Subject: Bench sealer for multi-well water-test trays

We supply water laboratories that count bacteria in 100 mL samples. They pour the sample into a disposable 51-well tray, which must then be sealed with the liquid shared among the wells. We need a powered bench machine that does this, about 400 a year. It is a middle-priced instrument: cost matters, but a leaking tray costs our customers a test.

The tray is fixed. It is 148 x 264 mm and 0.5 mm thick, with wells 9 mm deep: 50 in a 5 x 10 grid at 27 x 23 mm pitch, and an overflow well of 126 x 12 mm near the open mouth. The other end comes sealed. Filled, it weighs 125 g. Its backing bonds at 160 to 188 °C under 150 to 300 N across the width.

A pass should take 15 s at most, and warm-up from cold 15 min. Staff must be able to back out a stuck tray and see how many have been sealed.

The bench is open at front and back. Allow 450 mm width, 500 mm depth with any shelf fitted, 350 mm height and 18 kg. Whatever the tray is fed from must bear a resting hand, 25 N at its outer edge.

Supply is 220 V ±10 %, 50 Hz, through a detachable cord with an IEC C13 connector, drawing no more than 4 A. Rooms run from 10 to 35 °C. The case should stay below 45 °C in a 25 °C room, and no live or hot part may be touched from outside.

Trays spill. The machine must hold 300 mL of spilt sample, and laboratory staff must be able to open it with a screwdriver and wipe the wet parts with detergent or alcohol.

# The design

**Row by row, not all at once**

The tray needs heat, pressure and an even spread of liquid. A flat heated press is the obvious first idea. But if 200 N on a strip about 5 mm deep makes a good bond, a plate over the full 264 mm needs 264 / 5 x 200 N, or some 10 kN. It would also trap the sample wherever it happened to lie. A hot roller needs only the 200 N, and it pushes liquid and air ahead of it, one row at a time. I choose two rollers.

The wells hang below the tray, so something must back the lands between them. I lay the tray in a silicone carrier, 180 x 310 x 13.5 mm, with a hole for each well. The holes have 1 mm of play all round, which leaves webs 7 mm wide under lands 9 mm wide.

The sealed end goes in first and the mouth stays uphill, so surplus is pushed up towards the overflow well. A level lane would let the sample run out of the mouth. A 40° lane drops 227 mm through a case 270 mm deep; with the outlet where I need it, the shelf's cheeks would stand near 400 mm, over the height limit. At 25° the drop is 126 mm and the case is 307 mm high.

The rollers hold the carrier for 294 mm of its length. The 24 V gear motor turns at about 29 rpm, and 14:40 pulleys give the 50 mm roller 10.2 rpm, or 26.6 mm/s. A pass takes 11 s.

**Heat into a turning roller**

The hot roller is an aluminium barrel, 48 mm across and 188 long, under 1 mm of silicone that grips the tray. The cover is 158 long, wider than the tray, and leaves a bare band at each end. A sprung thermistor rides on one band and a manual-reset thermal cut-out on the other.

A heater standing still inside a turning barrel would save the slip rings. But 630 W over a 16 x 130 mm cartridge is 9.6 W/cm². By conduction alone, half a millimetre of air would need about 800 K to pass that; even with radiation helping, the heater would run hundreds of degrees above the roller. So the cartridge sits in a reamed bore and turns with the barrel. Its leads leave through a hollow shaft to three brass tracks: live, neutral and earth. Each track has two brushes.

The half shafts are stainless 303, which carries away far less heat than aluminium. Their 6002 bearings are a high-temperature type. Between 20 and 180 °C the barrel grows 188 x 23e-6 x 160 = 0.7 mm, which a wave washer behind the right bearing takes up. The left shaft carries the pulley, and I expect that to reach about 80 °C, so the belt is HNBR rated 130 °C.

**A gap that yields**

With a fixed gap, the sealing force would depend on the hardness and thickness of the rubber. I put the lower roller on four springs instead. Each is 1.4 mm wire, 10.5 outside, ten coils: 70,000 x 1.4^4 / (8 x 9.1^3 x 10) = 4.5 N/mm. Pressed 11 mm, the four give 196 N, less about 7 N for the weight they lift. A millimetre of carrier thickness changes that by only 18 N.

Four M6 screws stop the roller 2 mm above its working place, so the empty gap is 11.2 mm. The carrier has ramps of 1 in 12 under both ends. Climbing them takes about 196 / 12 = 16 N, so friction alone can draw the load in. The controller limits the feed to 100 N. That is 2.5 N m at the roller and 0.9 N m at the motor, which is rated 1.8.

**Wet side, dry side**

Two 12 mm aluminium uprights, 210 mm apart, carry both rollers. They also divide the case: lane and drip tray between them, belt on the left, electrics on the right. An aluminium guard extends the right-hand wall to the rear and carries the power supply. Stainless channels guide the carrier, and slots near the outlet drain into the drip tray.

For cleaning, a panel with four screws covers a 236 x 141 mm hatch. Behind it the lower roller is a unit with its own cross bar, hung on two pins and held by two screws. It slides out with its gap still set. The drip tray follows.

**Making 400 a year**

That volume doesn't justify a moulded housing. Cover, end walls, base and shelf are DC01 sheet, laser-cut and bent; the panel is the same steel left flat. The end walls are welded into the cover before powder coating. The base is zinc-plated. Hood, outlet guard and the flat bay guard are 5052 aluminium, which bends well; the guides are stainless 304.

Uprights and idler supports are milled from 6061-T6, with their bearing seats bored. Barrel, idler and shafts are turned. The cross bar and tie bar are sawn from flat stock. Carrier and roller cover are compression moulded, the cover directly on the primed barrel. The drip tray is thermoformed PP with 10° of draft. The brush holder is milled phenolic laminate, and the hood's silicone linings are die-cut.

I buy the heater, bearings, slip ring, brushes, gear motor, pulleys, belt, supply, relay, sensors, fan, counter, button, lamps and warning labels. The C14 inlet comes with its switch and fuse.

**Building it up**

Heater, half shafts and bearings go onto the barrel. The lower roller is built on its cross bar and its gap is set. The tie bar is screwed to the left upright, the hot roller goes in and the right upright closes over it, followed by guides, sensor, relay, guard and supply, slip ring and brushes, hood, drive and board. This frame is screwed to the base. The case is wired while lying beside it, on two long service loops, then lowered and screwed from below. Drip tray and lower roller go in through the hatch, then panel and shelf.

**Against the brief**

- Pass in 15 s: met, 11 s.
- Warm-up in 15 min: to be tested. The 0.82 kg barrel takes 118 kJ, about 4 min at 198 V; the other parts and the losses come on top.
- 160 to 188 °C: to be tested. The set point is 180 °C, but the heater is 130 long over a 148 tray, so the edges need measuring.
- 150 to 300 N: to be tested. The springs give about 190 N over most of the tray and 170 N at its ends, where the carrier's ramps have begun, but the rubber rims beside the tray take a share.
- No leaks, and liquid shared among the wells: not shown. Filled trays have to be sealed at the limits of heat and force, then checked for leaks and for the level in each well.
- Reverse and count: met, by a hold-to-reverse button and a counter on the rear wall.
- Size: met, 390 wide, 307 high and about 442 deep from shelf lip to mains rocker, against 450, 350 and 500.
- 18 kg: about 16 kg by estimate, to be weighed.
- 25 N on the shelf: its lip is 165 from the wall, against 40 between the hooks and the inlet's top edge. With the shelf's own weight, that pulls 58 N on each hook, about 15 MPa of bending in its 10 x 1.5 neck, and up to twice that if the hand rests on a corner. DC01 may be assumed to yield at 140 MPa, so the hooks meet it; the cover's wall is to be tested.
- C13 cord: met by the C14 inlet.
- 4 A: met. At 242 V the heater takes 2.9 A and the supply about 0.5 A.
- Rooms of 10 to 35 °C, case below 45 °C: to be tested. A lined hood and a fan are there for it.
- Live parts out of reach: to be tested with a test finger. Uprights, guards and shroud stand in the way.
- Hot parts out of reach: missed. The inlet is 24 high, and the hot roller begins about 90 mm behind it. A hand can also follow the lane in from the outlet. A hot-surface label over the inlet and another above the outlet, beside the counter, warn of this, but a label stops no hand. Before release both openings need a flap that lets the carrier through but keeps a hand out. It has to be tried on a cold machine against a pushing hand, with the carrier in and out, and mustn't catch the carrier in reverse; its drag adds to the feed force.
- 300 mL of spills: the drip tray holds over 500 mL. Whether the slots catch a fast spill before it reaches the outlet is to be tested.
- Opening: met with a screwdriver, six screws in all, but missed for safety, since nothing enforces the unplugging and about 90 minutes of cooling that must come first. Few will wait that long beside a spill, so before release the panel needs a catch that holds it, even unplugged, until the roller is cool enough to touch, and a switch that cuts heater and motor while it is off. Still to be worked out are what frees the catch without current, how it follows the roller's heat and not just the air's, and where the switch sits so that it opens before the panel comes away. The catch has to be tested on a hot machine.
- Wiping: to be tested, since the guides stay in and must be reached through the hatch and the outlet. The outlet's flap must therefore open for cleaning, but only from inside the hatch.
- Middle price: not costed. Parts, tooling and labour must be priced for 400 a year, and the buyer asked for a target.

The model still lacks the flaps at the inlet and outlet, and the panel's catch and switch.

Three other weak spots stay open. The rollers release the carrier partway out, so the user must draw it down and lift its nose to free it; it mustn't be left under the hood. Nothing in the model watches for that yet: it needs a sensor at the outlet and a signal to the user. The cut-out opens at 200 °C, when I estimate the barrel is near 230 °C. That is too late, so a lower rating must be chosen, from the temperatures of barrel and cut-out measured together. Resetting it means taking off the case; whether that suits the buyer's service is still to be asked.

design.py (build123d, millimetres) builds the pieces and their assembly, and ends with product, the parts list, where each made piece names the folder of its shop programs. Its other words: bodies: what moves as one, the first standing still; joins: how the copies of a body hold; joints: a tree, each at 0 in the pose drawn; after: joints that move first; holds_by: the pair that keeps a setting, or hand, or load; lifts_off: kept on by its weight, or free to be pulled out; flexible: thin and springy; stops: copies that meet at the end of a range; couples: gears, screws, belts and cables; followers: pushed along until they touch; springs: their two ends; cables: drawn only; order: each copy with the way it comes from, and how far; show: about six seconds of the product at work; comes_out: pulls right out; prop: only held or worked on; in_place: wound, tied or threaded where it sits; carries: the load of its use; yearly: how many are made in a year; spec: the ratings, loads, sizes and flows of such a product; turn: leaves its place by turning. Part 1 of 3:

FILE: design.py
"""Heated-roller sealer for multi-well water-test trays."""
from math import asin, cos, degrees, pi, radians, sin, sqrt, tan

from build123d import *


# Case: its pieces have their origin on the bench, under the middle of the case
SHEET, END_T, BASE_T = 1.5, 1.2, 2  # every sheet is bent at a radius of one thickness
FOOT_H = 10
DECK = FOOT_H + BASE_T
CASE_W, CASE_D, CASE_H = 390, 270, 295
FRONT, REAR, TOP = -CASE_D / 2, CASE_D / 2, DECK + CASE_H
BEVEL_RUN, BEVEL_ANGLE = 47, 30
EAVES = TOP - BEVEL_RUN * tan(radians(BEVEL_ANGLE))
LANE_X, SLOPE = -17, 25  # middle and fall of the tray's way through the case
INLET_W, INLET_Z, INLET_H = 190, 196, 24
PANEL_W, PANEL_H, PANEL_Z = 265, 153, 99.5
PANEL_SCREWS = [(LANE_X + i * 125.5, PANEL_Z + j * 57) for i in (-1, 1) for j in (-1, 1)]
HATCH_W, HATCH_H = 236, 141  # the lower roller and the drip tray come out through it
OUTLET_W, OUTLET_Z, OUTLET_H = 190, 82, 48  # high enough for the carrier to level out over the bench
LAMP_X, LAMP_PITCH = 169, 24
BUTTON_D, LAMP_D, BUTTON_TRAVEL = 16, 12, 2.5
FAN_X, FAN_Z, FAN_PITCH, FAN_BORE = 135, 225, 71.5, 76.4  # 80 mm fan
MAINS_X, MAINS_Z, MAINS_CUT = 160, 135, (27.5, 47.5)  # IEC 60320 C14 inlet with fuse and switch
COUNTER_Z, COUNTER_CUT = 140, (45, 22.2)  # IEC 61554 cut-out for a 48 x 24 counter
LABEL_W, LABEL_T = 40, 0.2  # hot-surface triangles, over the inlet and beside the counter
COVER_STUD, BASE_STUD = (150, 85), (163, 55)  # earth studs
FLANGE_W, UPSTAND_H = 16, 12
COVER_SCREWS = [(i * 186, j * 70) for i in (-1, 1) for j in (-1, 1)]
FEET = [(i * 174, j * 112) for i in (-1, 1) for j in (-1, 1)]
VENTS = [(-153, 0), (133, 0)]  # in the two dry bays
CLEAR = {3: 3.4, 4: 4.5, 5: 5.5}
CLINCH_D, STANDOFF_D = 5.4, 7.1  # holes for self-clinching M4 nuts and standoffs
SINK_D, SUNK_HEAD = 9.4, 9  # ISO 15065 countersink for an ISO 10642 M4 head
PITCH = {3: 0.5, 4: 0.7, 5: 0.8, 6: 1}

# Shelf: origin on its floor, at the front wall
SHELF_Z, SHELF_W, SHELF_L = 188.5, 189, 176
CHEEK_H, CHEEK_L, LIP_H = 77, 170, 13
TONGUE_L, TONGUE_H = 12, 8
HOOK_Z, HOOK_H, HOOK_DROP, HOOK_L, SHELF_LIFT = 62, 10, 4, 9, 5
NOTCH_PLAY, SLOT_PLAY = 0.8, 1.3  # the powder coat takes 0.3 of each

# Lane: x across, s along the feed, n square to the carrier; origin under the nip
NIP_S = 110
LANE = Location((LANE_X, FRONT + NIP_S * cos(radians(SLOPE)), SHELF_Z - NIP_S * sin(radians(SLOPE))), (-SLOPE, 0, 0))
CARRIER_W, CARRIER_L, CARRIER_T = 180, 310, 13.5
RAMP_L, RAMP_H, NOSE_L, NOSE_H = 36, 3, 8, 4
TRAY_W, TRAY_L, TRAY_T, TRAY_LIFT = 148, 264, 0.5, 12
WELLS, WELL_PITCH, WELL, WELLS_AT = (5, 10), (27, 23), (18, 14, 9), 12
OVERFLOW, OVERFLOW_AT, WELL_PLAY = (126, 12), -114, 1
NOTCH_W, NOTCH_LAP, LEAD_IN = 30, 5, 0.5  # the thumb notch reaches under the tray's ready-sealed end
CARRIER_S, FEED_IN, FEED_OUT = 95, -365, 90
NOSE_LIFT = 9  # degrees; raised so far about its tail, the carrier draws straight out, clear of outlet and bench

# Hot roller
BARREL_D, BARREL_L, HEATER_D, HEATER_L = 48, 188, 16, 130
ROLLER_D, RUBBER_L = 50, 158  # heat-conducting silicone grips the tray; the sensors ride on the bare bands beside it
SQUEEZE = 0.3  # of the carrier's rubber rims, under the roller
TRAY_N = CARRIER_T - SQUEEZE - TRAY_T
ROLLER_N = CARRIER_T - SQUEEZE + ROLLER_D / 2
FLANGE_D, FLANGE_T, FLANGE_PCD, FLANGE_SCREWS = 47, 5, 40, 4  # the screws come out past the bearing
SPIGOT_L = (BARREL_L - HEATER_L) / 2 - 0.5  # the spigots keep the heater in the middle
MAIN_BEARING, IDLER_BEARING = (15, 32, 9), (10, 26, 8)  # 6002 and 6000
SHOULDER_D, WIRE_BORE, PULLEY_BORE = 19, 9, 12
KEY_W, KEY_L, KEY_DEPTH, KEY_X = 4, 16, 2.5, 134
KEYWAY = (KEY_L, KEY_W - 0.02)  # DIN 6885, P9
TIGHT, SLIP = 0.01, 0.02  # inner rings are pressed on; outer rings slide into their seats
BEARING_SUNK, WAVE = 8, (26.4, 31.6, 0.4, 1.9)  # a wave washer holds the roller to the left with 40 N, and takes its growth of 0.7 when hot
MAIN_SEAT = {-1: (MAIN_BEARING[1] + SLIP, BEARING_SUNK), 1: (MAIN_BEARING[1] + SLIP, BEARING_SUNK + WAVE[3])}  # left, right
IDLER_SEAT = (IDLER_BEARING[1] + SLIP, IDLER_BEARING[2])

# Uprights and guides
SPAN, PLATE = 105, 12
OUTSIDE = SPAN + PLATE
UPRIGHT_FRONT, UPRIGHT_REAR, UPRIGHT_NOSE = -127, 50, 218  # they wall the hatch off from the belt and the electrics
UPRIGHT_SCREWS = (-105, -38, 29)
TIE_W, TIE_AT, TIE_SCREW_Y = 25, (10, 52), 6.5
GUIDE_W, GUIDE_T, GUIDE_H, GUIDE_SCREW_N = SHELF_W - 2 * SHEET, 1, 18, 9
INLET_GUIDE, EXIT_GUIDE = (-96, -38), (38, 182)
INLET_SCREWS, EXIT_SCREWS, DRAIN_ROWS = (-82, -50), (47, 78), {134: 4, 146: 3}
TUNNEL_N, TUNNEL, TUNNEL_SCREWS = 40, (41, 165), (50, 72)
GUIDE_SCREWS = [(s, GUIDE_SCREW_N) for s in INLET_SCREWS + EXIT_SCREWS] + [(s, TUNNEL_N - GUIDE_SCREW_N) for s in TUNNEL_SCREWS]
DRIP_W, DRIP_L, DRIP_H, DRIP_T, DRIP_DRAFT = 2 * SPAN - 2, 258, 13, 1.5, 10  # holds 0.5 litre

# Lower roller: one unit, held by two pins and two screws behind the hatch
IDLER_D, IDLER_L, IDLER_SHOULDER = 40, 162, 13
SUPPORT_T, SUPPORT_X, SUPPORT_R, SUPPORT_L, SUPPORT_LEG = 16, 90, 17, 72, 26
EAR_TOP, EAR_BOTTOM, ROD_S, ROD_HOLE = 6, -12, 29, 6.6
NIP_RISE, NIP_YIELD = 2, 3  # the idler's travel to the screw heads, and to the cross bar
SPRING_D, SPRING_WIRE, SPRING_COILS, SPRING_L, SPRING_FREE = 10.5, 1.4, 10, 26, 37
BAR_L, BAR_W, BAR_T, BAR_SCREW_S = 198, 75, 10, 18
BAR_TOP = -IDLER_D / 2 + EAR_BOTTOM - SPRING_L
FORK_T, FORK_H, FORK_END, FORK_PLAY = 2, 30, 50, 0.2
PIN_D, PIN_L, PIN_AT = 6, 20, 37
PIN_HOLE = PIN_D - 2 * TIGHT

# Hood and sensors
HOOD_N, HOOD_HEM, HOOD_S, HOOD_SCREW_S, LINING_T = 80, 22, 38, 25, 5
HOOD_L = 2 * SPAN - 1
CUTOUT_X, CUTOUT_PITCH, CUTOUT_T, CUTOUT_H = 90, 24, 0.9, 13
SHOE_L, SHOE_W, SHOE_H, SHOE_T = 34, 18, 8, 2.5  # the cut-out sits on a saddle that two springs press on the barrel
SHOE_N = ROLLER_N + BARREL_D / 2 + SHOE_T
POST_D, POST_L, POST_THREAD = 4, 20, 5
SHOE_SPRING_D, SHOE_WIRE, SHOE_COILS, SHOE_SPRING_FREE = 5.5, 0.5, 10, 19
SHOE_SPRING_L, SHOE_LIFT = HOOD_N - SHOE_N - CUTOUT_T, HOOD_N - SHOE_N - CUTOUT_H
PROBE_X, HOOD_STUD = -(BARREL_L + RUBBER_L) / 4, (40, 0)
EYE_S, EYE_N, EYE_T, EYE_PITCH, EYE_GAP = -80, 38, 10.8, 25.4, 20  # in the cool air behind the inlet, over the carrier's rim

# Drive
BRACKET_T, BRACKET_SLOTS, BRACKET_TAB, JACK_V = 2.5, [(-40, 5), (-44, -38)], -14, -39
MOTOR_SCREWS = [(u, v) for u in (-15, 15) for v in (-13, 35)]
BELT_PITCH, BELT_TEETH, BELT_W, CENTRES = 5, 66, 10, 95.25
BIG_TEETH, SMALL_TEETH, PULLEY_FACE, PULLEY_RIM, HUB_D, HUB_L = 40, 14, 12, 1.5, 40, 8
PULLEY_X, PULLEY_HALF = OUTSIDE + BRACKET_T + 1, PULLEY_FACE / 2 + PULLEY_RIM  # the belt's middle lies 4 short of the motor shaft's tip
PULLEY_END, HUB_SCREW_Z = PULLEY_X + 2 * PULLEY_HALF + HUB_L + 1, PULLEY_HALF + HUB_L / 2

# Slip ring with two brushes on each track
RING_D, RING_W, RING_T, RING_X, RING_L, RING_SCREW, FLAT_DEPTH = 36, 10, 3, OUTSIDE + 2, 54, 4.5, 0.5
LEAD_R, LEAD_ANGLES = 12.5, (60, 180, 300)
TRACKS, BRUSH_S, BRUSH, BRUSH_L, BRUSH_CAP = (19, 33, 47), 5, (8, 5, 12), 21.6, 0.6
BRUSHES = [(x, i * BRUSH_S) for x in TRACKS for i in (-1, 1)]
HOLDER_L, HOLDER_W, HOLDER_H, HOLDER_SCREW_S = 66, 45, 18, 8.5
HOLDER_N = ROLLER_N + BRUSH_L + sqrt(RING_D**2 - (2 * BRUSH_S + BRUSH[1]) ** 2) / 2
STRIP_W, STRIP_T, STRIP_TAB = 9, 0.8, (6.3, 9)  # DIN 46244 tab, 6.3 x 0.8
STRIP_SCREW_S, SHROUD_SCREW_X, SHROUD_GAP = 15, (8, 58), 4.5

# Electrics: on the dry side of the right upright, 45 or more above the floor
SUPPLY_AT, RELAY_AT, RELAY_PITCH = (88, 120), (7, 92), 47.6
SUPPLY_SCREWS = [(SUPPLY_AT[0] + i * 31, SUPPLY_AT[1] + j * 37) for i in (-1, 1) for j in (-1, 1)]  # the 50 W caged supply's M3 threads, 62 x 74
RELAY_SCREWS = [(RELAY_AT[0], RELAY_AT[1] + j * RELAY_PITCH / 2) for j in (-1, 1)]
BOARD_W, BOARD_H, BOARD_T, BOARD_AT, BOARD_GAP = 110, 76, 1.6, (-72, 96), 12
BOARD_SCREWS = [(i * 49, j * 32) for i in (-1, 1) for j in (-1, 1)]
GUARD_T = 2  # the supply's screws may enter it by 2 at most, to stay clear of live parts
GUARD_Y, GUARD_Z, GUARD_SCREWS = (31, 129), (DECK + 1, 172), [(40, 35), (40, 160)]
CLIP_D, CLIP_T, CLIP_REACH, CLIP_LEGS, WASHER_T, STUD_FLANGE = 6, 1.2, 11, 2.6, 0.8, 1
CLIP_SCREWS = [(24, 160), (-95, 152), (-62, 200)]  # mains; the case's 24 V loom; the frame's 24 V wires
PLUG_PITCH = 2.5
PLUGS = {"case": (-39, 27), "entry": (-3, 27), "probe": (12, 27), "supply": (-39, -27), "motor": (-15, -27), "relay": (28, -27)}  # pin 1 of each; no two are alike

# Inside the two-pole mains switch: depths are from the rocker's pivot
ROCKER_AT, ROCKER_TILT, ROCKER_HEEL, PIVOT_D, PIVOT_L, POLES = (0, 14, 1), 9, (8.2, 2), 2, 15, (-3.5, 3.5)
SOCKET_D, SOCKET_L, PLUNGER_D, PLUNGER_NOSE, PLUNGER_TRAVEL, SWITCH_DEPTH = 5, 11, 3, 1.45, 1, 16
BLADE_L, BLADE_W, BLADE_T, BLADE_DEPTH, BLADE_TILT = 10, 4, 0.6, 12.5, 20
PLUNGER_LEAN = radians(ROCKER_TILT + BLADE_TILT)
PLUNGER_TIP = (BLADE_DEPTH * cos(radians(BLADE_TILT)) - PLUNGER_NOSE - (PLUNGER_D / 2 - PLUNGER_NOSE) * sin(PLUNGER_LEAN)) / cos(PLUNGER_LEAN) + PLUNGER_NOSE
ROCKER_SPRING_D, ROCKER_WIRE, ROCKER_COILS, ROCKER_SPRING_L, ROCKER_SPRING_FREE = 2.9, 0.35, 10, 7.5, 10

# Inside the reverse button: depths are from the panel's face
CAP_DEPTH, STEM_D, COLLAR_D, COLLAR_T, COLLAR_DEPTH = 0.5, 4, 6, 1, 10
BUTTON_SPRING_D, BUTTON_WIRE, BUTTON_COILS, BUTTON_SPRING_L, BUTTON_SPRING_FREE = 5.5, 0.5, 5, 8, 9.5
BUTTON_SEAT = CAP_DEPTH + BUTTON_SPRING_L

LOW = (Align.CENTER, Align.CENTER, Align.MIN)
HIGH = (Align.CENTER, Align.CENTER, Align.MAX)
X, Y, Z = Vector(1, 0, 0), Vector(0, 1, 0), Vector(0, 0, 1)


def at(origin, z_dir, x_dir=None):
    return Plane(origin=origin, x_dir=x_dir, z_dir=z_dir).location


def spot(place, x=0, y=0, z=0):
    return tuple((place * Pos(x, y, z)).position)


def side(s, n):
    """A point of the lane, as (y, z) on an upright."""
    return spot(LANE, 0, s, n)[1:]


ROLLER_Y, ROLLER_Z = side(0, ROLLER_N)
BAR_Y, BAR_Z = side(0, BAR_TOP - BAR_T / 2)
MOTOR_Y = ROLLER_Y + CENTRES
CASE_SECTION = [(FRONT, DECK), (FRONT, EAVES), (FRONT + BEVEL_RUN, TOP), (REAR - BEVEL_RUN, TOP), (REAR, EAVES), (REAR, DECK)]
FRONT_WALL = Plane((0, FRONT, 0), X, -Y)
REAR_INSIDE = Plane((0, REAR - SHEET, 0), X, -Y)
BEVEL = Plane((0, FRONT + BEVEL_RUN / 2, (EAVES + TOP) / 2), X, Z.rotate(Axis.X, BEVEL_ANGLE))
FAN_SCREWS = [(FAN_X + i * FAN_PITCH / 2, FAN_Z + j * FAN_PITCH / 2) for i in (-1, 1) for j in (-1, 1)]


def folded(points, t):
    """Section of a sheet whose outer face runs clockwise through the points."""
    with BuildSketch() as section:
        with BuildLine():
            Polyline(*points)
            offset(amount=t, side=Side.RIGHT, kind=Kind.INTERSECTION)
        make_face()
        for corner in points[1:-1]:
            fillet(section.vertices().sort_by_distance(corner)[1], t)
            fillet(section.vertices().sort_by_distance(corner)[0], 2 * t)
    return section.sketch


def tapped(size, depth):
    """Blind thread, drilled three pitches deeper."""
    Cylinder(size / 2, depth, align=HIGH, mode=Mode.SUBTRACT)
    Cylinder((size - PITCH[size]) / 2, depth + 3 * PITCH[size], align=HIGH, mode=Mode.SUBTRACT)


def turned(outline):
    """Solid of revolution about z, from (diameter, z) points."""
    with BuildPart() as piece:
        with BuildSketch(Plane.XZ):
            Polygon(*[(d / 2, z) for d, z in outline], align=None)
        revolve(axis=Axis.Z)
    return piece.part


def tube(outer, bore, z0, z1):
    return turned([(bore, z0), (outer, z0), (outer, z1), (bore, z1)])


# ---------------------------------------------------------------- case
def make_cover():
    with BuildPart() as cover:
        with BuildSketch(Plane.YZ):
            add(folded(CASE_SECTION, SHEET))
        extrude(amount=CASE_W / 2, both=True)
        with BuildSketch(FRONT_WALL):
            with Locations((LANE_X, INLET_Z)):
                RectangleRounded(INLET_W, INLET_H, 1)
            with Locations((LANE_X, SHELF_Z + HOOK_Z)), GridLocations(SHELF_W - SHEET, 0, 2, 1):
                Rectangle(SHEET + SLOT_PLAY, HOOK_H + SHELF_LIFT, align=(Align.CENTER, Align.MIN))
            with Locations((LANE_X, PANEL_Z)):
                RectangleRounded(HATCH_W, HATCH_H, 5)
            with Locations(PANEL_SCREWS):
                Circle(CLINCH_D / 2)
        extrude(amount=-SHEET, mode=Mode.SUBTRACT)
        with BuildSketch(BEVEL):
            with Locations((LANE_X, 0)):
                Circle(BUTTON_D / 2 + 0.1)
            with Locations((LAMP_X, 0)), GridLocations(0, LAMP_PITCH, 1, 2):
                Circle(LAMP_D / 2 + 0.1)
        extrude(amount=-SHEET, mode=Mode.SUBTRACT)
        with BuildSketch(REAR_INSIDE):  # rear openings
            with Locations((LANE_X, OUTLET_Z)):
                RectangleRounded(OUTLET_W, OUTLET_H, 3)
            with Locations((LANE_X, COUNTER_Z)):
                Rectangle(*COUNTER_CUT)
            with Locations((MAINS_X, MAINS_Z)):
                RectangleRounded(*MAINS_CUT, 1.5)
            with Locations((FAN_X, FAN_Z)):
                Circle(FAN_BORE / 2)
            with Locations(FAN_SCREWS):
                Circle(CLEAR[4] / 2)
            with Locations(COVER_STUD):
                Circle(2)
        extrude(amount=-SHEET, mode=Mode.SUBTRACT)
    return cover.part


def make_end_wall():
    """The right one; the left one is the same, turned round."""
    edge = CASE_W / 2
    with BuildPart() as wall:
        with BuildSketch(Plane.XZ):
            add(folded([(edge, TOP), (edge, DECK), (edge - FLANGE_W, DECK)], END_T))
        extrude(amount=CASE_D / 2, both=True)
        with BuildSketch(Plane.YZ) as inside:  # fills the cover's section
            Polygon(*CASE_SECTION, align=None)
            fillet(inside.vertices().filter_by(lambda v: v.Y > DECK + 1), 2 * SHEET)
            add(folded(CASE_SECTION, SHEET), mode=Mode.SUBTRACT)
        extrude(amount=edge, mode=Mode.INTERSECT)
        with Locations([(x, y, DECK) for x, y in COVER_SCREWS if x > 0]):
            Hole(CLINCH_D / 2, 2 * SHEET)
    return wall.part


def make_base():
    half = REAR - SHEET - 0.8
    with BuildPart() as base:
        with BuildSketch(Plane.YZ):
            add(folded([(half, FOOT_H + UPSTAND_H), (half, FOOT_H), (-half, FOOT_H), (-half, FOOT_H + UPSTAND_H)], BASE_T))
        extrude(amount=CASE_W / 2 - FLANGE_W - 2, both=True)
        with BuildSketch(Plane.XY.offset(FOOT_H)):
            RectangleRounded(CASE_W - 6, 2 * (half - 3 * BASE_T), 3)
        extrude(amount=BASE_T)
        with BuildSketch(Plane.XY.offset(FOOT_H)):
            with Locations(VENTS), GridLocations(0, 12, 1, 15):
                SlotOverall(30, 5)
            with Locations(FEET):
                Circle(CLINCH_D / 2)
            with Locations(COVER_SCREWS):  # slots take up the end walls' bend and weld
                SlotOverall(6, CLEAR[4])
            with Locations([(LANE_X + i * (SPAN + PLATE / 2), y) for i in (-1, 1) for y in UPRIGHT_SCREWS]):
                Circle(CLEAR[5] / 2)
            with Locations(BASE_STUD):
                Circle(2)
        extrude(amount=BASE_T, mode=Mode.SUBTRACT)
    return base.part


def pan(inset, height):
    """The drip tray's outside, or with an inset its inside."""
    lean = radians(DRIP_DRAFT)
    less = (DRIP_H - inset) * tan(lean) + inset / cos(lean)
    with BuildPart() as body:
        with BuildSketch(Plane.XY.offset(inset)):
            RectangleRounded(DRIP_W - 2 * less, DRIP_L - 2 * less, 14 - less)
        extrude(amount=height - inset, taper=-DRIP_DRAFT)
        fillet(body.edges().group_by(Axis.Z)[0], 5 - inset)
    return body.part


def make_drip_tray():
    with BuildPart() as tray:
        add(pan(0, DRIP_H))
        add(pan(DRIP_T, DRIP_H), mode=Mode.SUBTRACT)
    return tray.part


def make_panel():
    with BuildPart() as panel:
        with BuildSketch():
            RectangleRounded(PANEL_W, PANEL_H, 1)
            with Locations([(x - LANE_X, z - PANEL_Z) for x, z in PANEL_SCREWS]):
                Circle(CLEAR[4] / 2, mode=Mode.SUBTRACT)
        extrude(amount=SHEET)
    return panel.part


def make_shelf():
    floor = Plane.XY.rotated((-SLOPE, 0, 0))
    on_floor = lambda s, n: tuple(floor.from_local_coords((0, s, n)))[1:]
    half, notch, barb = SHELF_W / 2, SHEET + NOTCH_PLAY, HOOK_Z - HOOK_DROP
    tip = (CHEEK_H - CHEEK_L * sin(radians(SLOPE))) / cos(radians(SLOPE))
    with BuildPart() as shelf:
        with BuildSketch(Plane(floor.y_dir * TONGUE_L, X, -floor.y_dir)):
            add(folded([(half, CHEEK_H), (half, -SHEET), (-half, -SHEET), (-half, CHEEK_H)], SHEET))
        extrude(amount=TONGUE_L + CHEEK_L)
        with BuildSketch(Plane.YZ) as cheek:  # a hook enters the slot; a low tongue enters the inlet, and butts on the inlet guide if a hand leans on the shelf
            Polygon(on_floor(TONGUE_L, -2 * SHEET), on_floor(TONGUE_L, TONGUE_H), (0, TONGUE_H / cos(radians(SLOPE))),
                    (0, HOOK_Z), (notch, HOOK_Z), (notch, barb + 1), (notch + 1, barb), (HOOK_L, barb), (HOOK_L, HOOK_Z + HOOK_H), (0, HOOK_Z + HOOK_H),
                    (0, CHEEK_H), on_floor(-CHEEK_L, tip), on_floor(-CHEEK_L, -2 * SHEET), align=None)
            fillet(cheek.vertices().filter_by(lambda v: v.Y > 0 and abs(v.X) >= HOOK_L and (v.X > 0 or v.Y > CHEEK_H - 1)), 2)
        extrude(amount=half, both=True, mode=Mode.INTERSECT)
        with BuildSketch(Plane((0, 0, 0), floor.y_dir, X)):  # turned-down lip
            add(folded([(-SHELF_L, -LIP_H), (-SHELF_L, 0), (-CHEEK_L, 0)], SHEET))
        extrude(amount=half - 2 * SHEET, both=True)
        fillet(shelf.edges().filter_by(Axis((0, 0, 0), floor.y_dir)).sort_by(Axis((0, 0, 0), floor.z_dir))[:2], 2)
    return shelf.part


# ---------------------------------------------------------------- roller frame
def upright_holes(hand):
    """Threads through an upright, by size, and its clearance holes; hand is -1 on the left."""
    plain = {5: [(TIE_AT[0] + i * TIE_SCREW_Y, TIE_AT[1]) for i in (-1, 1)]}
    if hand < 0:
        return {5: [(MOTOR_Y + u, ROLLER_Z + v) for u, v in BRACKET_SLOTS]}, plain
    plain[4] = [side(i * HOLDER_SCREW_S, HOLDER_N - HOLDER_H / 2) for i in (-1, 1)]
    standoffs = [(BOARD_AT[0] + u, BOARD_AT[1] + v) for u, v in BOARD_SCREWS] + [side(EYE_S + i * EYE_PITCH / 2, EYE_N) for i in (-1, 1)]
    return {3: standoffs, 4: GUARD_SCREWS + CLIP_SCREWS + RELAY_SCREWS}, plain


UPRIGHT_EDGE_HOLES = [((y, DECK, PLATE / 2), -Y, 5, 13) for y in UPRIGHT_SCREWS] + [((UPRIGHT_FRONT, BAR_Z, PLATE / 2), -X, 4, 12)]
UPRIGHT_EDGE_HOLES += [((*side(i * HOOD_SCREW_S, HOOD_N), PLATE / 2), Y.rotate(Axis.Z, -SLOPE), 4, 11) for i in (-1, 1)]


def upright(hand):
    peak = side(-HOOD_S - 6, HOOD_N)
    threads, plain = upright_holes(hand)
    with BuildPart() as plate:
        with BuildSketch() as outline:
            Polygon((UPRIGHT_FRONT, DECK), (UPRIGHT_REAR, DECK), (UPRIGHT_REAR, peak[1] - (UPRIGHT_REAR - peak[0]) * tan(radians(SLOPE))), peak,
                    (UPRIGHT_FRONT, UPRIGHT_NOSE), align=None)
            fillet(outline.vertices(), 4)
        extrude(amount=PLATE)
        with Locations(at((ROLLER_Y, ROLLER_Z, PLATE * (hand < 0)), -hand * Z)):
            CounterBoreHole(MAIN_BEARING[1] / 2 - 3, MAIN_SEAT[hand][0] / 2, MAIN_SEAT[hand][1])
        with Locations((BAR_Y + PIN_AT, BAR_Z)):
            Hole(PIN_HOLE / 2)
        for size, places in threads.items():
            with Locations(places):
                Hole(size / 2)
        for size, places in plain.items():
            with Locations(places):
                Hole(CLEAR[size] / 2)
        with Locations([at((*side(*p), PLATE * (hand > 0)), hand * Z) for p in GUIDE_SCREWS]):  # flush under the motor bracket and the bay guard
            CounterSinkHole(CLEAR[4] / 2, SINK_D / 2, counter_sink_angle=90)
        for mouth, out, size, depth in UPRIGHT_EDGE_HOLES:
            with Locations(at(mouth, out)):
                tapped(size, depth)
    return plate.part


def make_left_upright():
    return upright(-1)


def make_right_upright():
    return upright(1)


def make_hot_roller():
    end = BARREL_L / 2
    with BuildPart() as barrel:
        Cylinder(BARREL_D / 2, BARREL_L)
        chamfer(barrel.edges().filter_by(GeomType.CIRCLE), 0.5)
        Hole(HEATER_D / 2)  # reamed H7 for the cartridge heater
        with Locations(Pos(0, 0, end), Pos(0, 0, -end) * Rot(180, 0, 0)), PolarLocations(FLANGE_PCD / 2, FLANGE_SCREWS):
            tapped(4, 13)
    return barrel.part


def make_roller_cover():
    with BuildPart() as rubber:  # moulded on the primed barrel
        Cylinder(ROLLER_D / 2, RUBBER_L)
        Hole(BARREL_D / 2)
    return rubber.part


SEAT_Z = SPAN + BEARING_SUNK - MAIN_BEARING[2] - BARREL_L / 2  # a half shaft's origin is its face against the barrel
SEAT_D, SEAT_END = MAIN_BEARING[0] + TIGHT, SEAT_Z + MAIN_BEARING[2]
STUB = [(HEATER_D - SLIP - 1, -SPIGOT_L), (HEATER_D - SLIP, 0.5 - SPIGOT_L), (HEATER_D - SLIP, 0), (FLANGE_D - 1, 0), (FLANGE_D, 0.5), (FLANGE_D, FLANGE_T - 0.5),
        (FLANGE_D - 1, FLANGE_T), (SHOULDER_D, FLANGE_T), (SHOULDER_D, SEAT_Z), (SEAT_D, SEAT_Z), (SEAT_D, SEAT_END), (MAIN_BEARING[0] - SLIP, SEAT_END + 1)]
PULLEY_Z, DRIVE_END, HOLLOW_END = PULLEY_X - BARREL_L / 2, PULLEY_END - BARREL_L / 2, RING_X + RING_L - BARREL_L / 2
DRIVE_SHAFT = STUB + [(MAIN_BEARING[0] - SLIP, PULLEY_Z), (PULLEY_BORE - SLIP, PULLEY_Z), (PULLEY_BORE - SLIP, DRIVE_END - 0.5), (PULLEY_BORE - SLIP - 1, DRIVE_END)]
HOLLOW_SHAFT = STUB + [(MAIN_BEARING[0] - SLIP, HOLLOW_END - 0.5), (MAIN_BEARING[0] - SLIP - 1, HOLLOW_END)]
KEY_Z, FLAT_Z, FLAT_L = KEY_X - BARREL_L / 2, RING_X + RING_SCREW - BARREL_L / 2, 8


def make_drive_shaft():
    with BuildPart() as shaft:
        add(turned([(0, -SPIGOT_L), *DRIVE_SHAFT, (0, DRIVE_END)]))
        with PolarLocations(FLANGE_PCD / 2, FLANGE_SCREWS):
            Hole(CLEAR[4] / 2)
        with BuildSketch(Plane((PULLEY_BORE / 2, 0, KEY_Z), Z, X)):
            SlotOverall(*KEYWAY)
        extrude(amount=-KEY_DEPTH, mode=Mode.SUBTRACT)
    return shaft.part


def make_hollow_shaft():
    with BuildPart() as shaft:
        add(turned([(WIRE_BORE, -SPIGOT_L), *HOLLOW_SHAFT, (WIRE_BORE, HOLLOW_END)]))
        with PolarLocations(FLANGE_PCD / 2, FLANGE_SCREWS):
            Hole(CLEAR[4] / 2)
        with Locations((MAIN_BEARING[0] / 2, 0, FLAT_Z)):  # flat for the slip ring's set screw
            Box(2 * FLAT_DEPTH, MAIN_BEARING[0], FLAT_L, mode=Mode.SUBTRACT)
    return shaft.part


JOURNAL_Z = SUPPORT_X - SUPPORT_T / 2
JOURNAL_END = JOURNAL_Z + IDLER_BEARING[2] + 1
IDLER_END = [(IDLER_D, IDLER_L / 2 - 1), (IDLER_D - 2, IDLER_L / 2), (IDLER_SHOULDER, IDLER_L / 2), (IDLER_SHOULDER, JOURNAL_Z), (IDLER_BEARING[0] + TIGHT, JOURNAL_Z),
             (IDLER_BEARING[0] + TIGHT, JOURNAL_END - 0.5), (IDLER_BEARING[0] + TIGHT - 1, JOURNAL_END)]


def make_idler():
    return turned([(0, -JOURNAL_END), *[(d, -z) for d, z in IDLER_END[::-1]], *IDLER_END, (0, JOURNAL_END)])


def make_idler_support():
    with BuildPart() as support:
        with BuildSketch() as outline:
            Circle(SUPPORT_R)
            with Locations((0, (EAR_TOP + EAR_BOTTOM) / 2)):
                Rectangle(SUPPORT_L, EAR_TOP - EAR_BOTTOM)
            Rectangle(SUPPORT_LEG, SPRING_L - EAR_BOTTOM - NIP_YIELD, align=(Align.CENTER, Align.MAX))  # the leg is the lower stop
            fillet(outline.vertices().filter_by(lambda v: abs(v.X) < SUPPORT_R and abs(v.Y) < SUPPORT_R and v.Y), 5.5)
            fillet(outline.vertices().filter_by(lambda v: abs(v.X) > ROD_S or v.Y < -SPRING_L), 1.5)
        extrude(amount=-SUPPORT_T)
        CounterBoreHole(IDLER_BEARING[1] / 2 - 3, IDLER_SEAT[0] / 2, IDLER_SEAT[1])
        with Locations([at((i * ROD_S, EAR_TOP, -SUPPORT_T / 2), Y) for i in (-1, 1)]):
            Hole(ROD_HOLE / 2)
    return support.part


RODS = [(i * SUPPORT_X, j * ROD_S) for i in (-1, 1) for j in (-1, 1)]
BAR_END_HOLES, TIE_END_HOLES = ([((i * half, j * y, -BAR_T / 2), i * X, 5, 16) for i in (-1, 1) for j in (-1, 1)] for half, y in ((BAR_L / 2, BAR_SCREW_S), (SPAN, TIE_SCREW_Y)))


def flat_bar(length, width, end_holes):
    with BuildPart() as bar:
        Box(length, width, BAR_T, align=HIGH)
        for mouth, out, size, depth in end_holes:
            with Locations(at(mouth, out)):
                tapped(size, depth)
    return bar.part


def make_cross_bar():
    with BuildPart() as bar:
        add(flat_bar(BAR_L, BAR_W, BAR_END_HOLES))
        with Locations(RODS):
            Hole(3)
    return bar.part


def make_tie_bar():
    return flat_bar(2 * SPAN, TIE_W, TIE_END_HOLES)


def make_roller_fork():
    """Origin on the cross bar's end. Its slot slides onto the upright's pin; its flange is screwed to the upright's front edge."""
    front, half = UPRIGHT_FRONT - BAR_Y - FORK_T, (PIN_D + FORK_PLAY) / 2
    with BuildPart() as fork:
        with BuildSketch(Plane.XZ):
            add(folded([(FORK_END, 0), (front, 0), (front, OUTSIDE - BAR_L / 2)], FORK_T))
        extrude(amount=FORK_H / 2, both=True)
        fillet(fork.edges().filter_by(Axis.Z).group_by(Axis.X)[-1] + fork.edges().filter_by(Axis.X).group_by(Axis.Z)[-1], 3)
        with BuildSketch():
            SlotCenterPoint((FORK_END, 0), (PIN_AT - 2, 0), 2 * half)
            Polygon((FORK_END - 8, -half), (FORK_END, -half - 4), (FORK_END, half + 4), (FORK_END - 8, half), align=None)
            with GridLocations(2 * BAR_SCREW_S * cos(radians(SLOPE)), 2 * BAR_SCREW_S * sin(radians(SLOPE)), 2, 2):  # one pair for each hand
                Circle(CLEAR[5] / 2)
        extrude(amount=FORK_T, mode=Mode.SUBTRACT)
        with Locations(at((front, 0, SPAN + PLATE / 2 - BAR_L / 2), X)):
            Hole(CLEAR[4] / 2, FORK_T)
    return fork.part


def make_spring():
    return tube(SPRING_D, SPRING_D - 2 * SPRING_WIRE, 0, SPRING_L)


def guide(ends, screws):
    """A channel that keeps the carrier in line, on four flush standoffs."""
    half = GUIDE_W / 2 + GUIDE_T
    with BuildPart() as channel:
        with BuildSketch(Plane.XZ.offset(-ends[1])):
            add(folded([(half, GUIDE_H), (half, -GUIDE_T), (-half, -GUIDE_T), (-half, GUIDE_H)], GUIDE_T))
        extrude(amount=ends[1] - ends[0])
        with BuildSketch(Plane.YZ):  # the sides end plumb, so that the case passes
            Polygon((ends[1], 2 * GUIDE_T), (ends[1], GUIDE_H), (ends[1] - (GUIDE_H - 2 * GUIDE_T) * tan(radians(SLOPE)), GUIDE_H), align=None)
        extrude(amount=half, both=True, mode=Mode.SUBTRACT)
        fillet(channel.edges().filter_by(Axis.X).group_by(Axis.Z)[-1], 3)
        with Locations([at((0, s, GUIDE_SCREW_N), X) for s in screws]):
            Hole(STANDOFF_D / 2)
    return channel.part


def make_inlet_guide():
    with BuildPart() as channel:
        add(guide(INLET_GUIDE, INLET_SCREWS))
        with Locations((SPAN - EYE_GAP - EYE_T / 2, EYE_S)):  # the entry sensor looks through here while the lane is empty
            Hole(6)
    return channel.part


def make_exit_guide():
    with BuildPart() as channel:
        add(guide(EXIT_GUIDE, EXIT_SCREWS))
        with BuildSketch():  # spills fall through into the drip tray
            for s, count in DRAIN_ROWS.items():
                with Locations((0, s)), GridLocations(45, 0, count, 1):
                    SlotOverall(39, 6)
        extrude(amount=-GUIDE_T, mode=Mode.SUBTRACT)
    return channel.part


def make_outlet_guard():
    """Hangs upside down over the exit guide, so that a hand in the outlet stays in the lane."""
    return guide(TUNNEL, TUNNEL_SCREWS)


HOOD_SCREWS = [(i * (SPAN + PLATE / 2), j * HOOD_SCREW_S) for i in (-1, 1) for j in (-1, 1)]
CUTOUT_SCREWS = [(CUTOUT_X, i * CUTOUT_PITCH / 2) for i in (-1, 1)]


def make_hood():
    out, top = HOOD_S + SHEET, HOOD_N + SHEET
    with BuildPart() as hood:
        with BuildSketch(Plane.YZ):
            add(folded([(-out, HOOD_HEM), (-out, top), (out, top), (out, HOOD_HEM)], SHEET))
        extrude(amount=HOOD_L / 2, both=True)
        with BuildSketch(Plane.XY.offset(HOOD_N)):  # ears that lie on the uprights
            RectangleRounded(2 * OUTSIDE, 2 * (HOOD_S - 3 * SHEET), 3)
        extrude(amount=SHEET)
        with Locations(HOOD_SCREWS):
            Hole(CLEAR[4] / 2)
        with Locations(CUTOUT_SCREWS):  # the cut-out's posts slide in these
            Hole(POST_D / 2 + 0.2)
        with BuildSketch(Plane.XY.offset(HOOD_N)):  # 3 clear round the cut-out's tabs
            with Locations((CUTOUT_X, 0)):
                RectangleRounded(22, 14, 2)
        extrude(amount=SHEET, mode=Mode.SUBTRACT)
        with Locations((PROBE_X, 0)):
            Hole(4.1)
        with Locations(HOOD_STUD):
            Hole(2)
    return hood.part


ROOF_LINING_W, WALL_LINING_W, PROBE_ROOM = 2 * (HOOD_S - SHEET), HOOD_N - LINING_T - HOOD_HEM, 22
CUTOUT_ROOM = (HOOD_L - 2 * CUTOUT_X + 24, CUTOUT_PITCH + 12, 4)  # about the lining's end


def make_roof_lining():
    with BuildPart() as lining:
        with BuildSketch():
            Rectangle(HOOD_L, ROOF_LINING_W)
            with Locations((HOOD_L / 2, 0)):
                RectangleRounded(*CUTOUT_ROOM, mode=Mode.SUBTRACT)
            with Locations((PROBE_X, 0)):
                Circle(PROBE_ROOM / 2, mode=Mode.SUBTRACT)
        extrude(amount=-LINING_T)
    return lining.part


def make_wall_lining():
    with BuildPart() as lining:
        Box(HOOD_L, WALL_LINING_W, LINING_T, align=LOW)
    return lining.part


def make_shoe():
    """Origin in the middle of the cut-out's seat, which faces +y."""
    with BuildPart() as shoe:
        with BuildSketch():
            Rectangle(SHOE_L, SHOE_H, align=(Align.CENTER, Align.MAX))
            with Locations((0, -SHOE_T - BARREL_D / 2)):
                Circle(BARREL_D / 2, mode=Mode.SUBTRACT)
        extrude(amount=SHOE_W / 2, both=True)
        with Locations([at((i * CUTOUT_PITCH / 2, 0, 0), Y) for i in (-1, 1)]):
            Hole(1.5)
    return shoe.part


def make_shoe_spring():
    return tube(SHOE_SPRING_D, SHOE_SPRING_D - 2 * SHOE_WIRE, 0, SHOE_SPRING_L)


def make_motor_bracket():
    """Origin on the motor's axis; the tab carries the screw that tensions the belt."""
    with BuildPart() as bracket:
        with BuildSketch() as plate:
            Polygon((-56, -50), (-20, -50), (-20, -22), (23, -22), (23, 44), (-56, 44), align=None)
            fillet(plate.vertices().filter_by(lambda v: v.X != -20), 4)
            Circle(7, mode=Mode.SUBTRACT)
            with Locations(MOTOR_SCREWS):
                Circle(CLEAR[4] / 2, mode=Mode.SUBTRACT)
            with Locations(BRACKET_SLOTS):
                SlotOverall(14, CLEAR[5], mode=Mode.SUBTRACT)
        extrude(amount=BRACKET_T)
        with BuildSketch(Plane.XZ.offset(-JACK_V)):
            add(folded([(BRACKET_TAB + BRACKET_T, 18), (BRACKET_TAB + BRACKET_T, 0), (-24, 0)], BRACKET_T))
        extrude(amount=11, both=True)
        with Locations(at((BRACKET_TAB, JACK_V, BRACKET_T + PLATE / 2), X)):
            Hole(1.5, 2 * BRACKET_T)
    return bracket.part


HOLDER_SCREWS = [((0, i * HOLDER_SCREW_S, -HOLDER_H / 2), -X, 4, 10) for i in (-1, 1)]
STRIP_SCREWS = [((x, i * STRIP_SCREW_S, 0), Z, 3, 9) for x in TRACKS for i in (-1, 1)]
SHROUD_SCREWS = [((x, i * HOLDER_W / 2, -HOLDER_H / 2), i * Y, 3, 8) for i in (-1, 1) for x in SHROUD_SCREW_X]
HOLDER_HOLES = HOLDER_SCREWS + STRIP_SCREWS + SHROUD_SCREWS
BRUSH_WAY, CAP_SEAT = (BRUSH[0] + 0.2, BRUSH[1] + 0.2, 1.4), (BRUSH[0] + 2.2, BRUSH[1] + 2.2, 1.5)


def make_brush_holder():
    with BuildPart() as holder:
        Box(HOLDER_L, HOLDER_W, HOLDER_H, align=(Align.MIN, Align.CENTER, Align.MAX))
        for pocket, depth in ((BRUSH_WAY, HOLDER_H), (CAP_SEAT, BRUSH_CAP)):
            with BuildSketch():
                with Locations(BRUSHES):
                    RectangleRounded(*pocket)
            extrude(amount=-depth, mode=Mode.SUBTRACT)
        for mouth, out, size, depth in HOLDER_HOLES:
            with Locations(at(mouth, out)):
                tapped(size, depth)
    return holder.part


def make_brush_strip():
    """Holds down the caps of one track's two brushes, and takes the wire's receptacle."""
    with BuildPart() as strip:
        with BuildSketch() as outline:
            RectangleRounded(STRIP_W, HOLDER_W, 1)
            with Locations((0, HOLDER_W / 2)):
                Rectangle(*STRIP_TAB, align=(Align.CENTER, Align.MIN))
            chamfer(outline.vertices().group_by(Axis.Y)[-1], 1)
            with GridLocations(0, 2 * STRIP_SCREW_S, 1, 2):
                Circle(CLEAR[3] / 2, mode=Mode.SUBTRACT)
        extrude(amount=STRIP_T)
    return strip.part


SHROUD_FLOOR = ROLLER_N - HOLDER_N - RING_D / 2 - SHROUD_GAP - SHEET


def make_ring_shroud():
    """Hangs on the brush holder, covers the live tracks and catches the brushes' dust."""
    half, end = HOLDER_W / 2 + SHEET, HOLDER_L + 3 * SHEET
    with BuildPart() as shroud:
        with BuildSketch(Plane.YZ.offset(HOLDER_L)):
            add(folded([(half, -2), (half, SHROUD_FLOOR), (-half, SHROUD_FLOOR), (-half, -2)], SHEET))
        extrude(amount=0.5 - HOLDER_L)
        with BuildSketch(Plane.XZ):
            add(folded([(end, -HOLDER_H / 2), (end, SHROUD_FLOOR), (HOLDER_L, SHROUD_FLOOR)], SHEET))
        extrude(amount=half - 2 * SHEET, both=True)
        with Locations([at((x, 0, -HOLDER_H / 2), Y) for x in SHROUD_SCREW_X]):
            Hole(CLEAR[3] / 2)
    return shroud.part


def make_bay_guard():
    """Carries the power supply, and keeps splashes from it."""
    with BuildPart() as guard:
        with BuildSketch():
            with Locations((GUARD_Y[0], GUARD_Z[0])):
                RectangleRounded(GUARD_Y[1] - GUARD_Y[0], GUARD_Z[1] - GUARD_Z[0], 4, align=Align.MIN)
            for places, d in ((GUARD_SCREWS, CLEAR[4]), (SUPPLY_SCREWS, CLEAR[3])):
                with Locations(places):
                    Circle(d / 2, mode=Mode.SUBTRACT)
        extrude(amount=GUARD_T)
    return guard.part


def make_board():
    with BuildPart() as board:
        with BuildSketch():
            Rectangle(BOARD_W, BOARD_H)
            with Locations(BOARD_SCREWS):
                Circle(1.6, mode=Mode.SUBTRACT)
        extrude(amount=BOARD_T)
    return board.part


def wells(play):
    with BuildSketch() as pattern:
        with Locations((0, WELLS_AT)), GridLocations(*WELL_PITCH, *WELLS):
            RectangleRounded(WELL[0] + 2 * play, WELL[1] + 2 * play, 2 + play)
        with Locations((0, OVERFLOW_AT)):
            RectangleRounded(OVERFLOW[0] + 2 * play, OVERFLOW[1] + 2 * play, 2 + play)
    return pattern.sketch


def make_carrier():
    end = CARRIER_L / 2
    with BuildPart() as carrier:
        with BuildSketch(Plane.YZ):  # ramps of 1 in 12 under both ends: the hot roller's friction alone draws them over the idler
            half = [(end - RAMP_L, 0), (end, RAMP_H), (end, CARRIER_T - NOSE_H), (end - NOSE_L, CARRIER_T)]
            Polygon(*half, *[(-s, n) for s, n in half[::-1]], align=None)
        extrude(amount=CARRIER_W / 2, both=True)
        with BuildSketch():
            RectangleRounded(CARRIER_W, CARRIER_L, 8)
            add(wells(WELL_PLAY), mode=Mode.SUBTRACT)
            with Locations((0, end)):
                RectangleRounded(NOTCH_W, CARRIER_L - TRAY_L + 2 * NOTCH_LAP, 4, mode=Mode.SUBTRACT)
        extrude(amount=CARRIER_T, mode=Mode.INTERSECT)
        with BuildSketch(Plane.XY.offset(TRAY_N)):  # the tray's seat
            RectangleRounded(TRAY_W + 2 * WELL_PLAY, TRAY_L + 2 * WELL_PLAY, 6 + WELL_PLAY)
        extrude(amount=CARRIER_T, mode=Mode.SUBTRACT)
        seat = carrier.faces().filter_by(Plane.XY).sort_by(Axis.Z)[1]
        chamfer([edge for mouth in seat.inner_wires() for edge in mouth.edges()], LEAD_IN)
    return carrier.part


# ---------------------------------------------------------------- bought parts
def make_tray():
    with BuildPart() as tray:
        with BuildSketch():
            RectangleRounded(TRAY_W, TRAY_L, 6)
        extrude(amount=TRAY_T)
        extrude(wells(0), amount=-WELL[2])
    return tray.part


def make_cap_screw(d, length):
    with BuildPart() as screw:
        Cylinder({3: 5.5, 4: 7, 5: 8.5, 6: 10}[d] / 2, d, align=LOW)
        Cylinder(d / 2, length, align=HIGH)
        with BuildSketch(Plane.XY.offset(d)):
            RegularPolygon(max(2.5, d - 1) / 2, 6, major_radius=False)
        extrude(amount=-0.55 * d, mode=Mode.SUBTRACT)
    return screw.part


def make_pan_screw(d, length):
    head, high = {3: (5.6, 2.4), 4: (8, 3.1)}[d]
    with BuildPart() as screw:
        Cylinder(head / 2, high, align=LOW)
        fillet(screw.edges().sort_by(Axis.Z)[-1], 0.55 * high)
        Cylinder(d / 2, length, align=HIGH)
        with Locations((0, 0, high)), PolarLocations(0, 2, 0, 180):
            Box(d, d / 4, high, mode=Mode.SUBTRACT)
    return screw.part


def make_button_screw(d, length):
    with BuildPart() as screw:
        Cylinder(0.95 * d, 0.55 * d, align=LOW)
        fillet(screw.edges().sort_by(Axis.Z)[-1], 0.45 * d)
        Cylinder(d / 2, length, align=HIGH)
        with BuildSketch(Plane.XY.offset(0.55 * d)):
            RegularPolygon((d + 1) / 4, 6, major_radius=False)
        extrude(amount=-0.35 * d, mode=Mode.SUBTRACT)
    return screw.part


def make_guide_screw():
    with BuildPart() as screw:
        add(turned([(0, -20), (4, -20), (4, 2 - SUNK_HEAD / 2), (SUNK_HEAD, 0), (0, 0)]))
        with BuildSketch():
            RegularPolygon(1.25, 6, major_radius=False)
        extrude(amount=-1.5, mode=Mode.SUBTRACT)
    return screw.part


def make_post():
    with BuildPart() as post:
        add(turned([(0, -POST_THREAD), (3, -POST_THREAD), (3, 0), (POST_D, 0), (POST_D, POST_L), (7, POST_L), (7, POST_L + 3), (0, POST_L + 3)]))
        with BuildSketch(Plane.XY.offset(POST_L + 3)):
            RegularPolygon(1, 6, major_radius=False)
        extrude(amount=-2, mode=Mode.SUBTRACT)
    return post.part


def make_weld_stud():
    return turned([(0, 0), (5.5, 0), (5.5, STUD_FLANGE), (4, STUD_FLANGE), (4, 12), (0, 12)])


def make_wave_washer():
    bore, outside, t, high = WAVE
    turns = [radians(a) for a in range(0, 360, 10)]
    rims = [Edge.make_spline([(d / 2 * cos(a), d / 2 * sin(a), (high - t) / 2 * (1 + cos(3 * a))) for a in turns], periodic=True) for d in (bore, outside)]
    with BuildPart() as washer:
        extrude(Face.make_surface_from_curves(*rims), amount=t, dir=Z)
    return washer.part


def make_nut(d, flats, high):
    with BuildPart() as nut:
        with BuildSketch():
            RegularPolygon(flats / 2, 6, major_radius=False)
            Circle(d / 2, mode=Mode.SUBTRACT)
        extrude(amount=high)
    return nut.part


def make_lock_nut():
    return make_nut(4, 7, 3.2) + tube(6.2, 4, 3.2, 5)


def make_clinch_nut():
    return turned([(4, -0.9), (CLINCH_D, -0.9), (CLINCH_D, 0), (7.9, 0), (7.9, 2), (4, 2)])


def make_bearing_rings(bore, outside, width):
    race = bore + 0.32 * (outside - bore)
    return tube(race, bore, 0, width), tube(outside, race + 0.6, 0, width)


def make_main_bearing_rings():
    bore, outside, width = MAIN_BEARING
    inner, outer = make_bearing_rings(*MAIN_BEARING)
    balls = lambda play: Pos(0, 0, width / 2) * Torus((bore + outside) / 4, width / 4 + play)
    return inner + balls(0), outer - balls(0.04)


def make_foot():
    return turned([(4.3, 0), (20, 0), (17.3, 1 - FOOT_H), (15, -FOOT_H), (9, -FOOT_H), (9, -2.8), (10.6, -2.8), (10.6, -1.8), (4.3, -1.8)])


def make_standoff(length):
    with BuildPart() as standoff:
        with BuildSketch():
            RegularPolygon(2.75, 6, major_radius=False)
        extrude(amount=length)
        Cylinder(1.5, 6, align=HIGH)
        with Locations((0, 0, length)):
            Hole(1.5, 6)
    return standoff.part


def make_key():
    with BuildPart() as key:
        with BuildSketch():
            SlotOverall(KEY_L, KEY_W)
        extrude(amount=KEY_W)
    return key.part


def make_pulley(teeth, rim, bore, screw, keyway=0):
    """Origin in the middle of the belt, set screws along +x and +y. A keyed pulley has a hub toward +z; a plain one is screwed through its toothed rim."""
    tip, half = teeth * BELT_PITCH / pi / 2 - 0.42, PULLEY_FACE / 2
    with BuildPart() as pulley:
        with BuildSketch():
            Circle(tip)
            with PolarLocations(tip, teeth):
                Polygon((-1.95, -0.9), (0.3, -1.8), (0.3, 1.8), (-1.95, 0.9), align=None, mode=Mode.SUBTRACT)
        extrude(amount=half, both=True)
        with Locations((0, 0, half), (0, 0, -PULLEY_HALF)):
            Cylinder(rim / 2, PULLEY_RIM, align=LOW)
        if keyway:
            add(tube(HUB_D, 0, PULLEY_HALF, PULLEY_HALF + HUB_L))
            Box(bore / 2 + keyway, KEY_W, 2 * (PULLEY_HALF + HUB_L), align=(Align.MIN, Align.CENTER, Align.CENTER), mode=Mode.SUBTRACT)
        Hole(bore / 2)
        with Locations([at((0, 0, HUB_SCREW_Z if keyway else 0), way) for way in (X, Y)]):
            Cylinder(screw / 2, rim, align=LOW, mode=Mode.SUBTRACT)
    return pulley.part

def make_belt():
    r1, r2 = (n * BELT_PITCH / pi / 2 for n in (BIG_TEETH, SMALL_TEETH))
    lean = asin((r1 - r2) / CENTRES)
    wrap, run = r1 * (pi / 2 + lean), CENTRES * cos(lean)

    def point(s, h):  # s along the upper half from behind the large pulley, h outside the pitch line
        if s < wrap:
            return -(r1 + h) * cos(s / r1), (r1 + h) * sin(s / r1)
        if s < wrap + run:
            return (r1 + h) * sin(lean) + (s - wrap) * cos(lean), (r1 + h) * cos(lean) - (s - wrap) * sin(lean)
        turn = lean + (s - wrap - run) / r2
        return CENTRES + (r2 + h) * sin(turn), (r2 + h) * cos(turn)

    gap = [(0.89, -1.7), (1.33, -0.38), (BELT_PITCH - 1.33, -0.38), (BELT_PITCH - 0.89, -1.7)]
    half = [point(k * BELT_PITCH + u, h) for k in range(BELT_TEETH // 2) for u, h in gap]
    (x1, y1), (x2, y2) = point(wrap, 0.5), point(wrap + run, 0.5)
    with BuildPart() as belt:
        with BuildSketch():
            with BuildLine():
                Line((x1, y1), (x2, y2))
                ThreePointArc((x2, y2), (CENTRES + r2 + 0.5, 0), (x2, -y2))
                Line((x2, -y2), (x1, -y1))
                ThreePointArc((x1, -y1), (-r1 - 0.5, 0), (x1, y1))
            make_face()
            Polygon(*half, *[(x, -y) for x, y in half[::-1]], align=None, mode=Mode.SUBTRACT)
        extrude(amount=BELT_W / 2, both=True)
    return belt.part


def make_gear_motor():
    """Mounting face on z = 0, the motor toward +y."""
    with BuildPart() as motor:
        with BuildSketch():
            with Locations((0, 11)):
                RectangleRounded(40, 58, 3)
        extrude(amount=-33)
        Cylinder(6.5, 1, align=LOW)
        with Locations(at((0, 40, -16.5), Y)):
            Cylinder(15.75, 52, align=LOW)
        with Locations((-10.4, 96, -16.5), (10.4, 96, -16.5)):
            Box(0.5, 8, 2.8)
        Hole(4.05)
        with Locations(MOTOR_SCREWS):
            Hole(2, 6)
    return motor.part


def make_motor_shaft():
    with BuildPart() as shaft:
        add(tube(8, 0, -33, 15))
        with Locations((7, 0, 9)):
            Box(8, 8, 12, mode=Mode.SUBTRACT)
    return shaft.part


def make_slip_ring_hub():
    with BuildPart() as hub:
        add(tube(28, MAIN_BEARING[0], 0, RING_L))
        add(tube(RING_D - 2, 28, 2 * RING_SCREW, RING_L))
        with Locations([(0, 0, OUTSIDE + x - RING_X) for x in TRACKS]):
            add(make_slip_ring_track(), mode=Mode.SUBTRACT)
        with Locations(at((0, 0, RING_SCREW), X)):
            Cylinder(2, RING_D, align=LOW, mode=Mode.SUBTRACT)
        for angle, x in zip(LEAD_ANGLES, TRACKS):  # a lead runs through the hub to each track
            with Locations(Rot(0, 0, angle) * Pos(LEAD_R, 0, OUTSIDE + x - RING_X)):
                Cylinder(1.2, RING_L, align=LOW, mode=Mode.SUBTRACT)
                Cylinder(1.5, 6, rotation=(0, 90, 0), mode=Mode.SUBTRACT)
    return hub.part


def make_slip_ring_track():
    return tube(RING_D, RING_D - 2 * RING_T, -RING_W / 2, RING_W / 2)


def make_brush_cap():
    with BuildPart() as cap:
        with BuildSketch():
            RectangleRounded(BRUSH[0] + 1.5, BRUSH[1] + 1.5, 1)
        extrude(amount=-BRUSH_CAP)
        Cylinder(0.6, BRUSH_L - BRUSH[2], align=HIGH)  # the copper lead inside the spring
    return cap.part


def make_brush_carbon():
    with BuildPart() as carbon:
        with Locations((0, 0, -BRUSH_L)):
            Box(*BRUSH, align=LOW)
        chamfer(carbon.edges().filter_by(Axis.Z), 0.8)
        with Locations(at((0, -BRUSH_S, ROLLER_N - HOLDER_N), X)):
            Hole(RING_D / 2)
    return carbon.part


def make_cutout():
    with BuildPart() as cutout:
        with BuildSketch():
            SlotOverall(32, 8)
            Circle(9.7)
            with GridLocations(CUTOUT_PITCH, 0, 2, 1):
                Circle(CLEAR[3] / 2, mode=Mode.SUBTRACT)
        extrude(amount=CUTOUT_T)
        Cylinder(7.5, CUTOUT_H, align=LOW)
        Cylinder(2, 18, align=LOW)  # reset button
        with Locations((0, -6, CUTOUT_H), (0, 6, CUTOUT_H)):
            Box(6.3, 0.8, 9, align=LOW)
    return cutout.part


def make_probe():
    tip = ROLLER_N + BARREL_D / 2 - HOOD_N - SHEET
    with BuildPart() as probe:
        add(make_nut(8, 12, 4))
        add(turned([(0, tip), (6, tip), (6, tip + 2), (4, tip + 2), (4, -9), (8, -9), (8, 12), (0, 12)]))  # sprung plunger with a PTFE shoe
    return probe.part


def make_entry_sensor():
    """Looks toward -y; its side lies on z = 0."""
    with BuildPart() as sensor:
        with BuildSketch():
            with Locations((0, -4)):
                RectangleRounded(31, 20, 0.8)
            with GridLocations(EYE_PITCH, 0, 2, 1):
                Circle(1.6, mode=Mode.SUBTRACT)
        extrude(amount=EYE_T)
        with Locations(at((15.5, -8, EYE_T / 2), X)):
            Cylinder(4, 11, align=LOW)
    return sensor.part
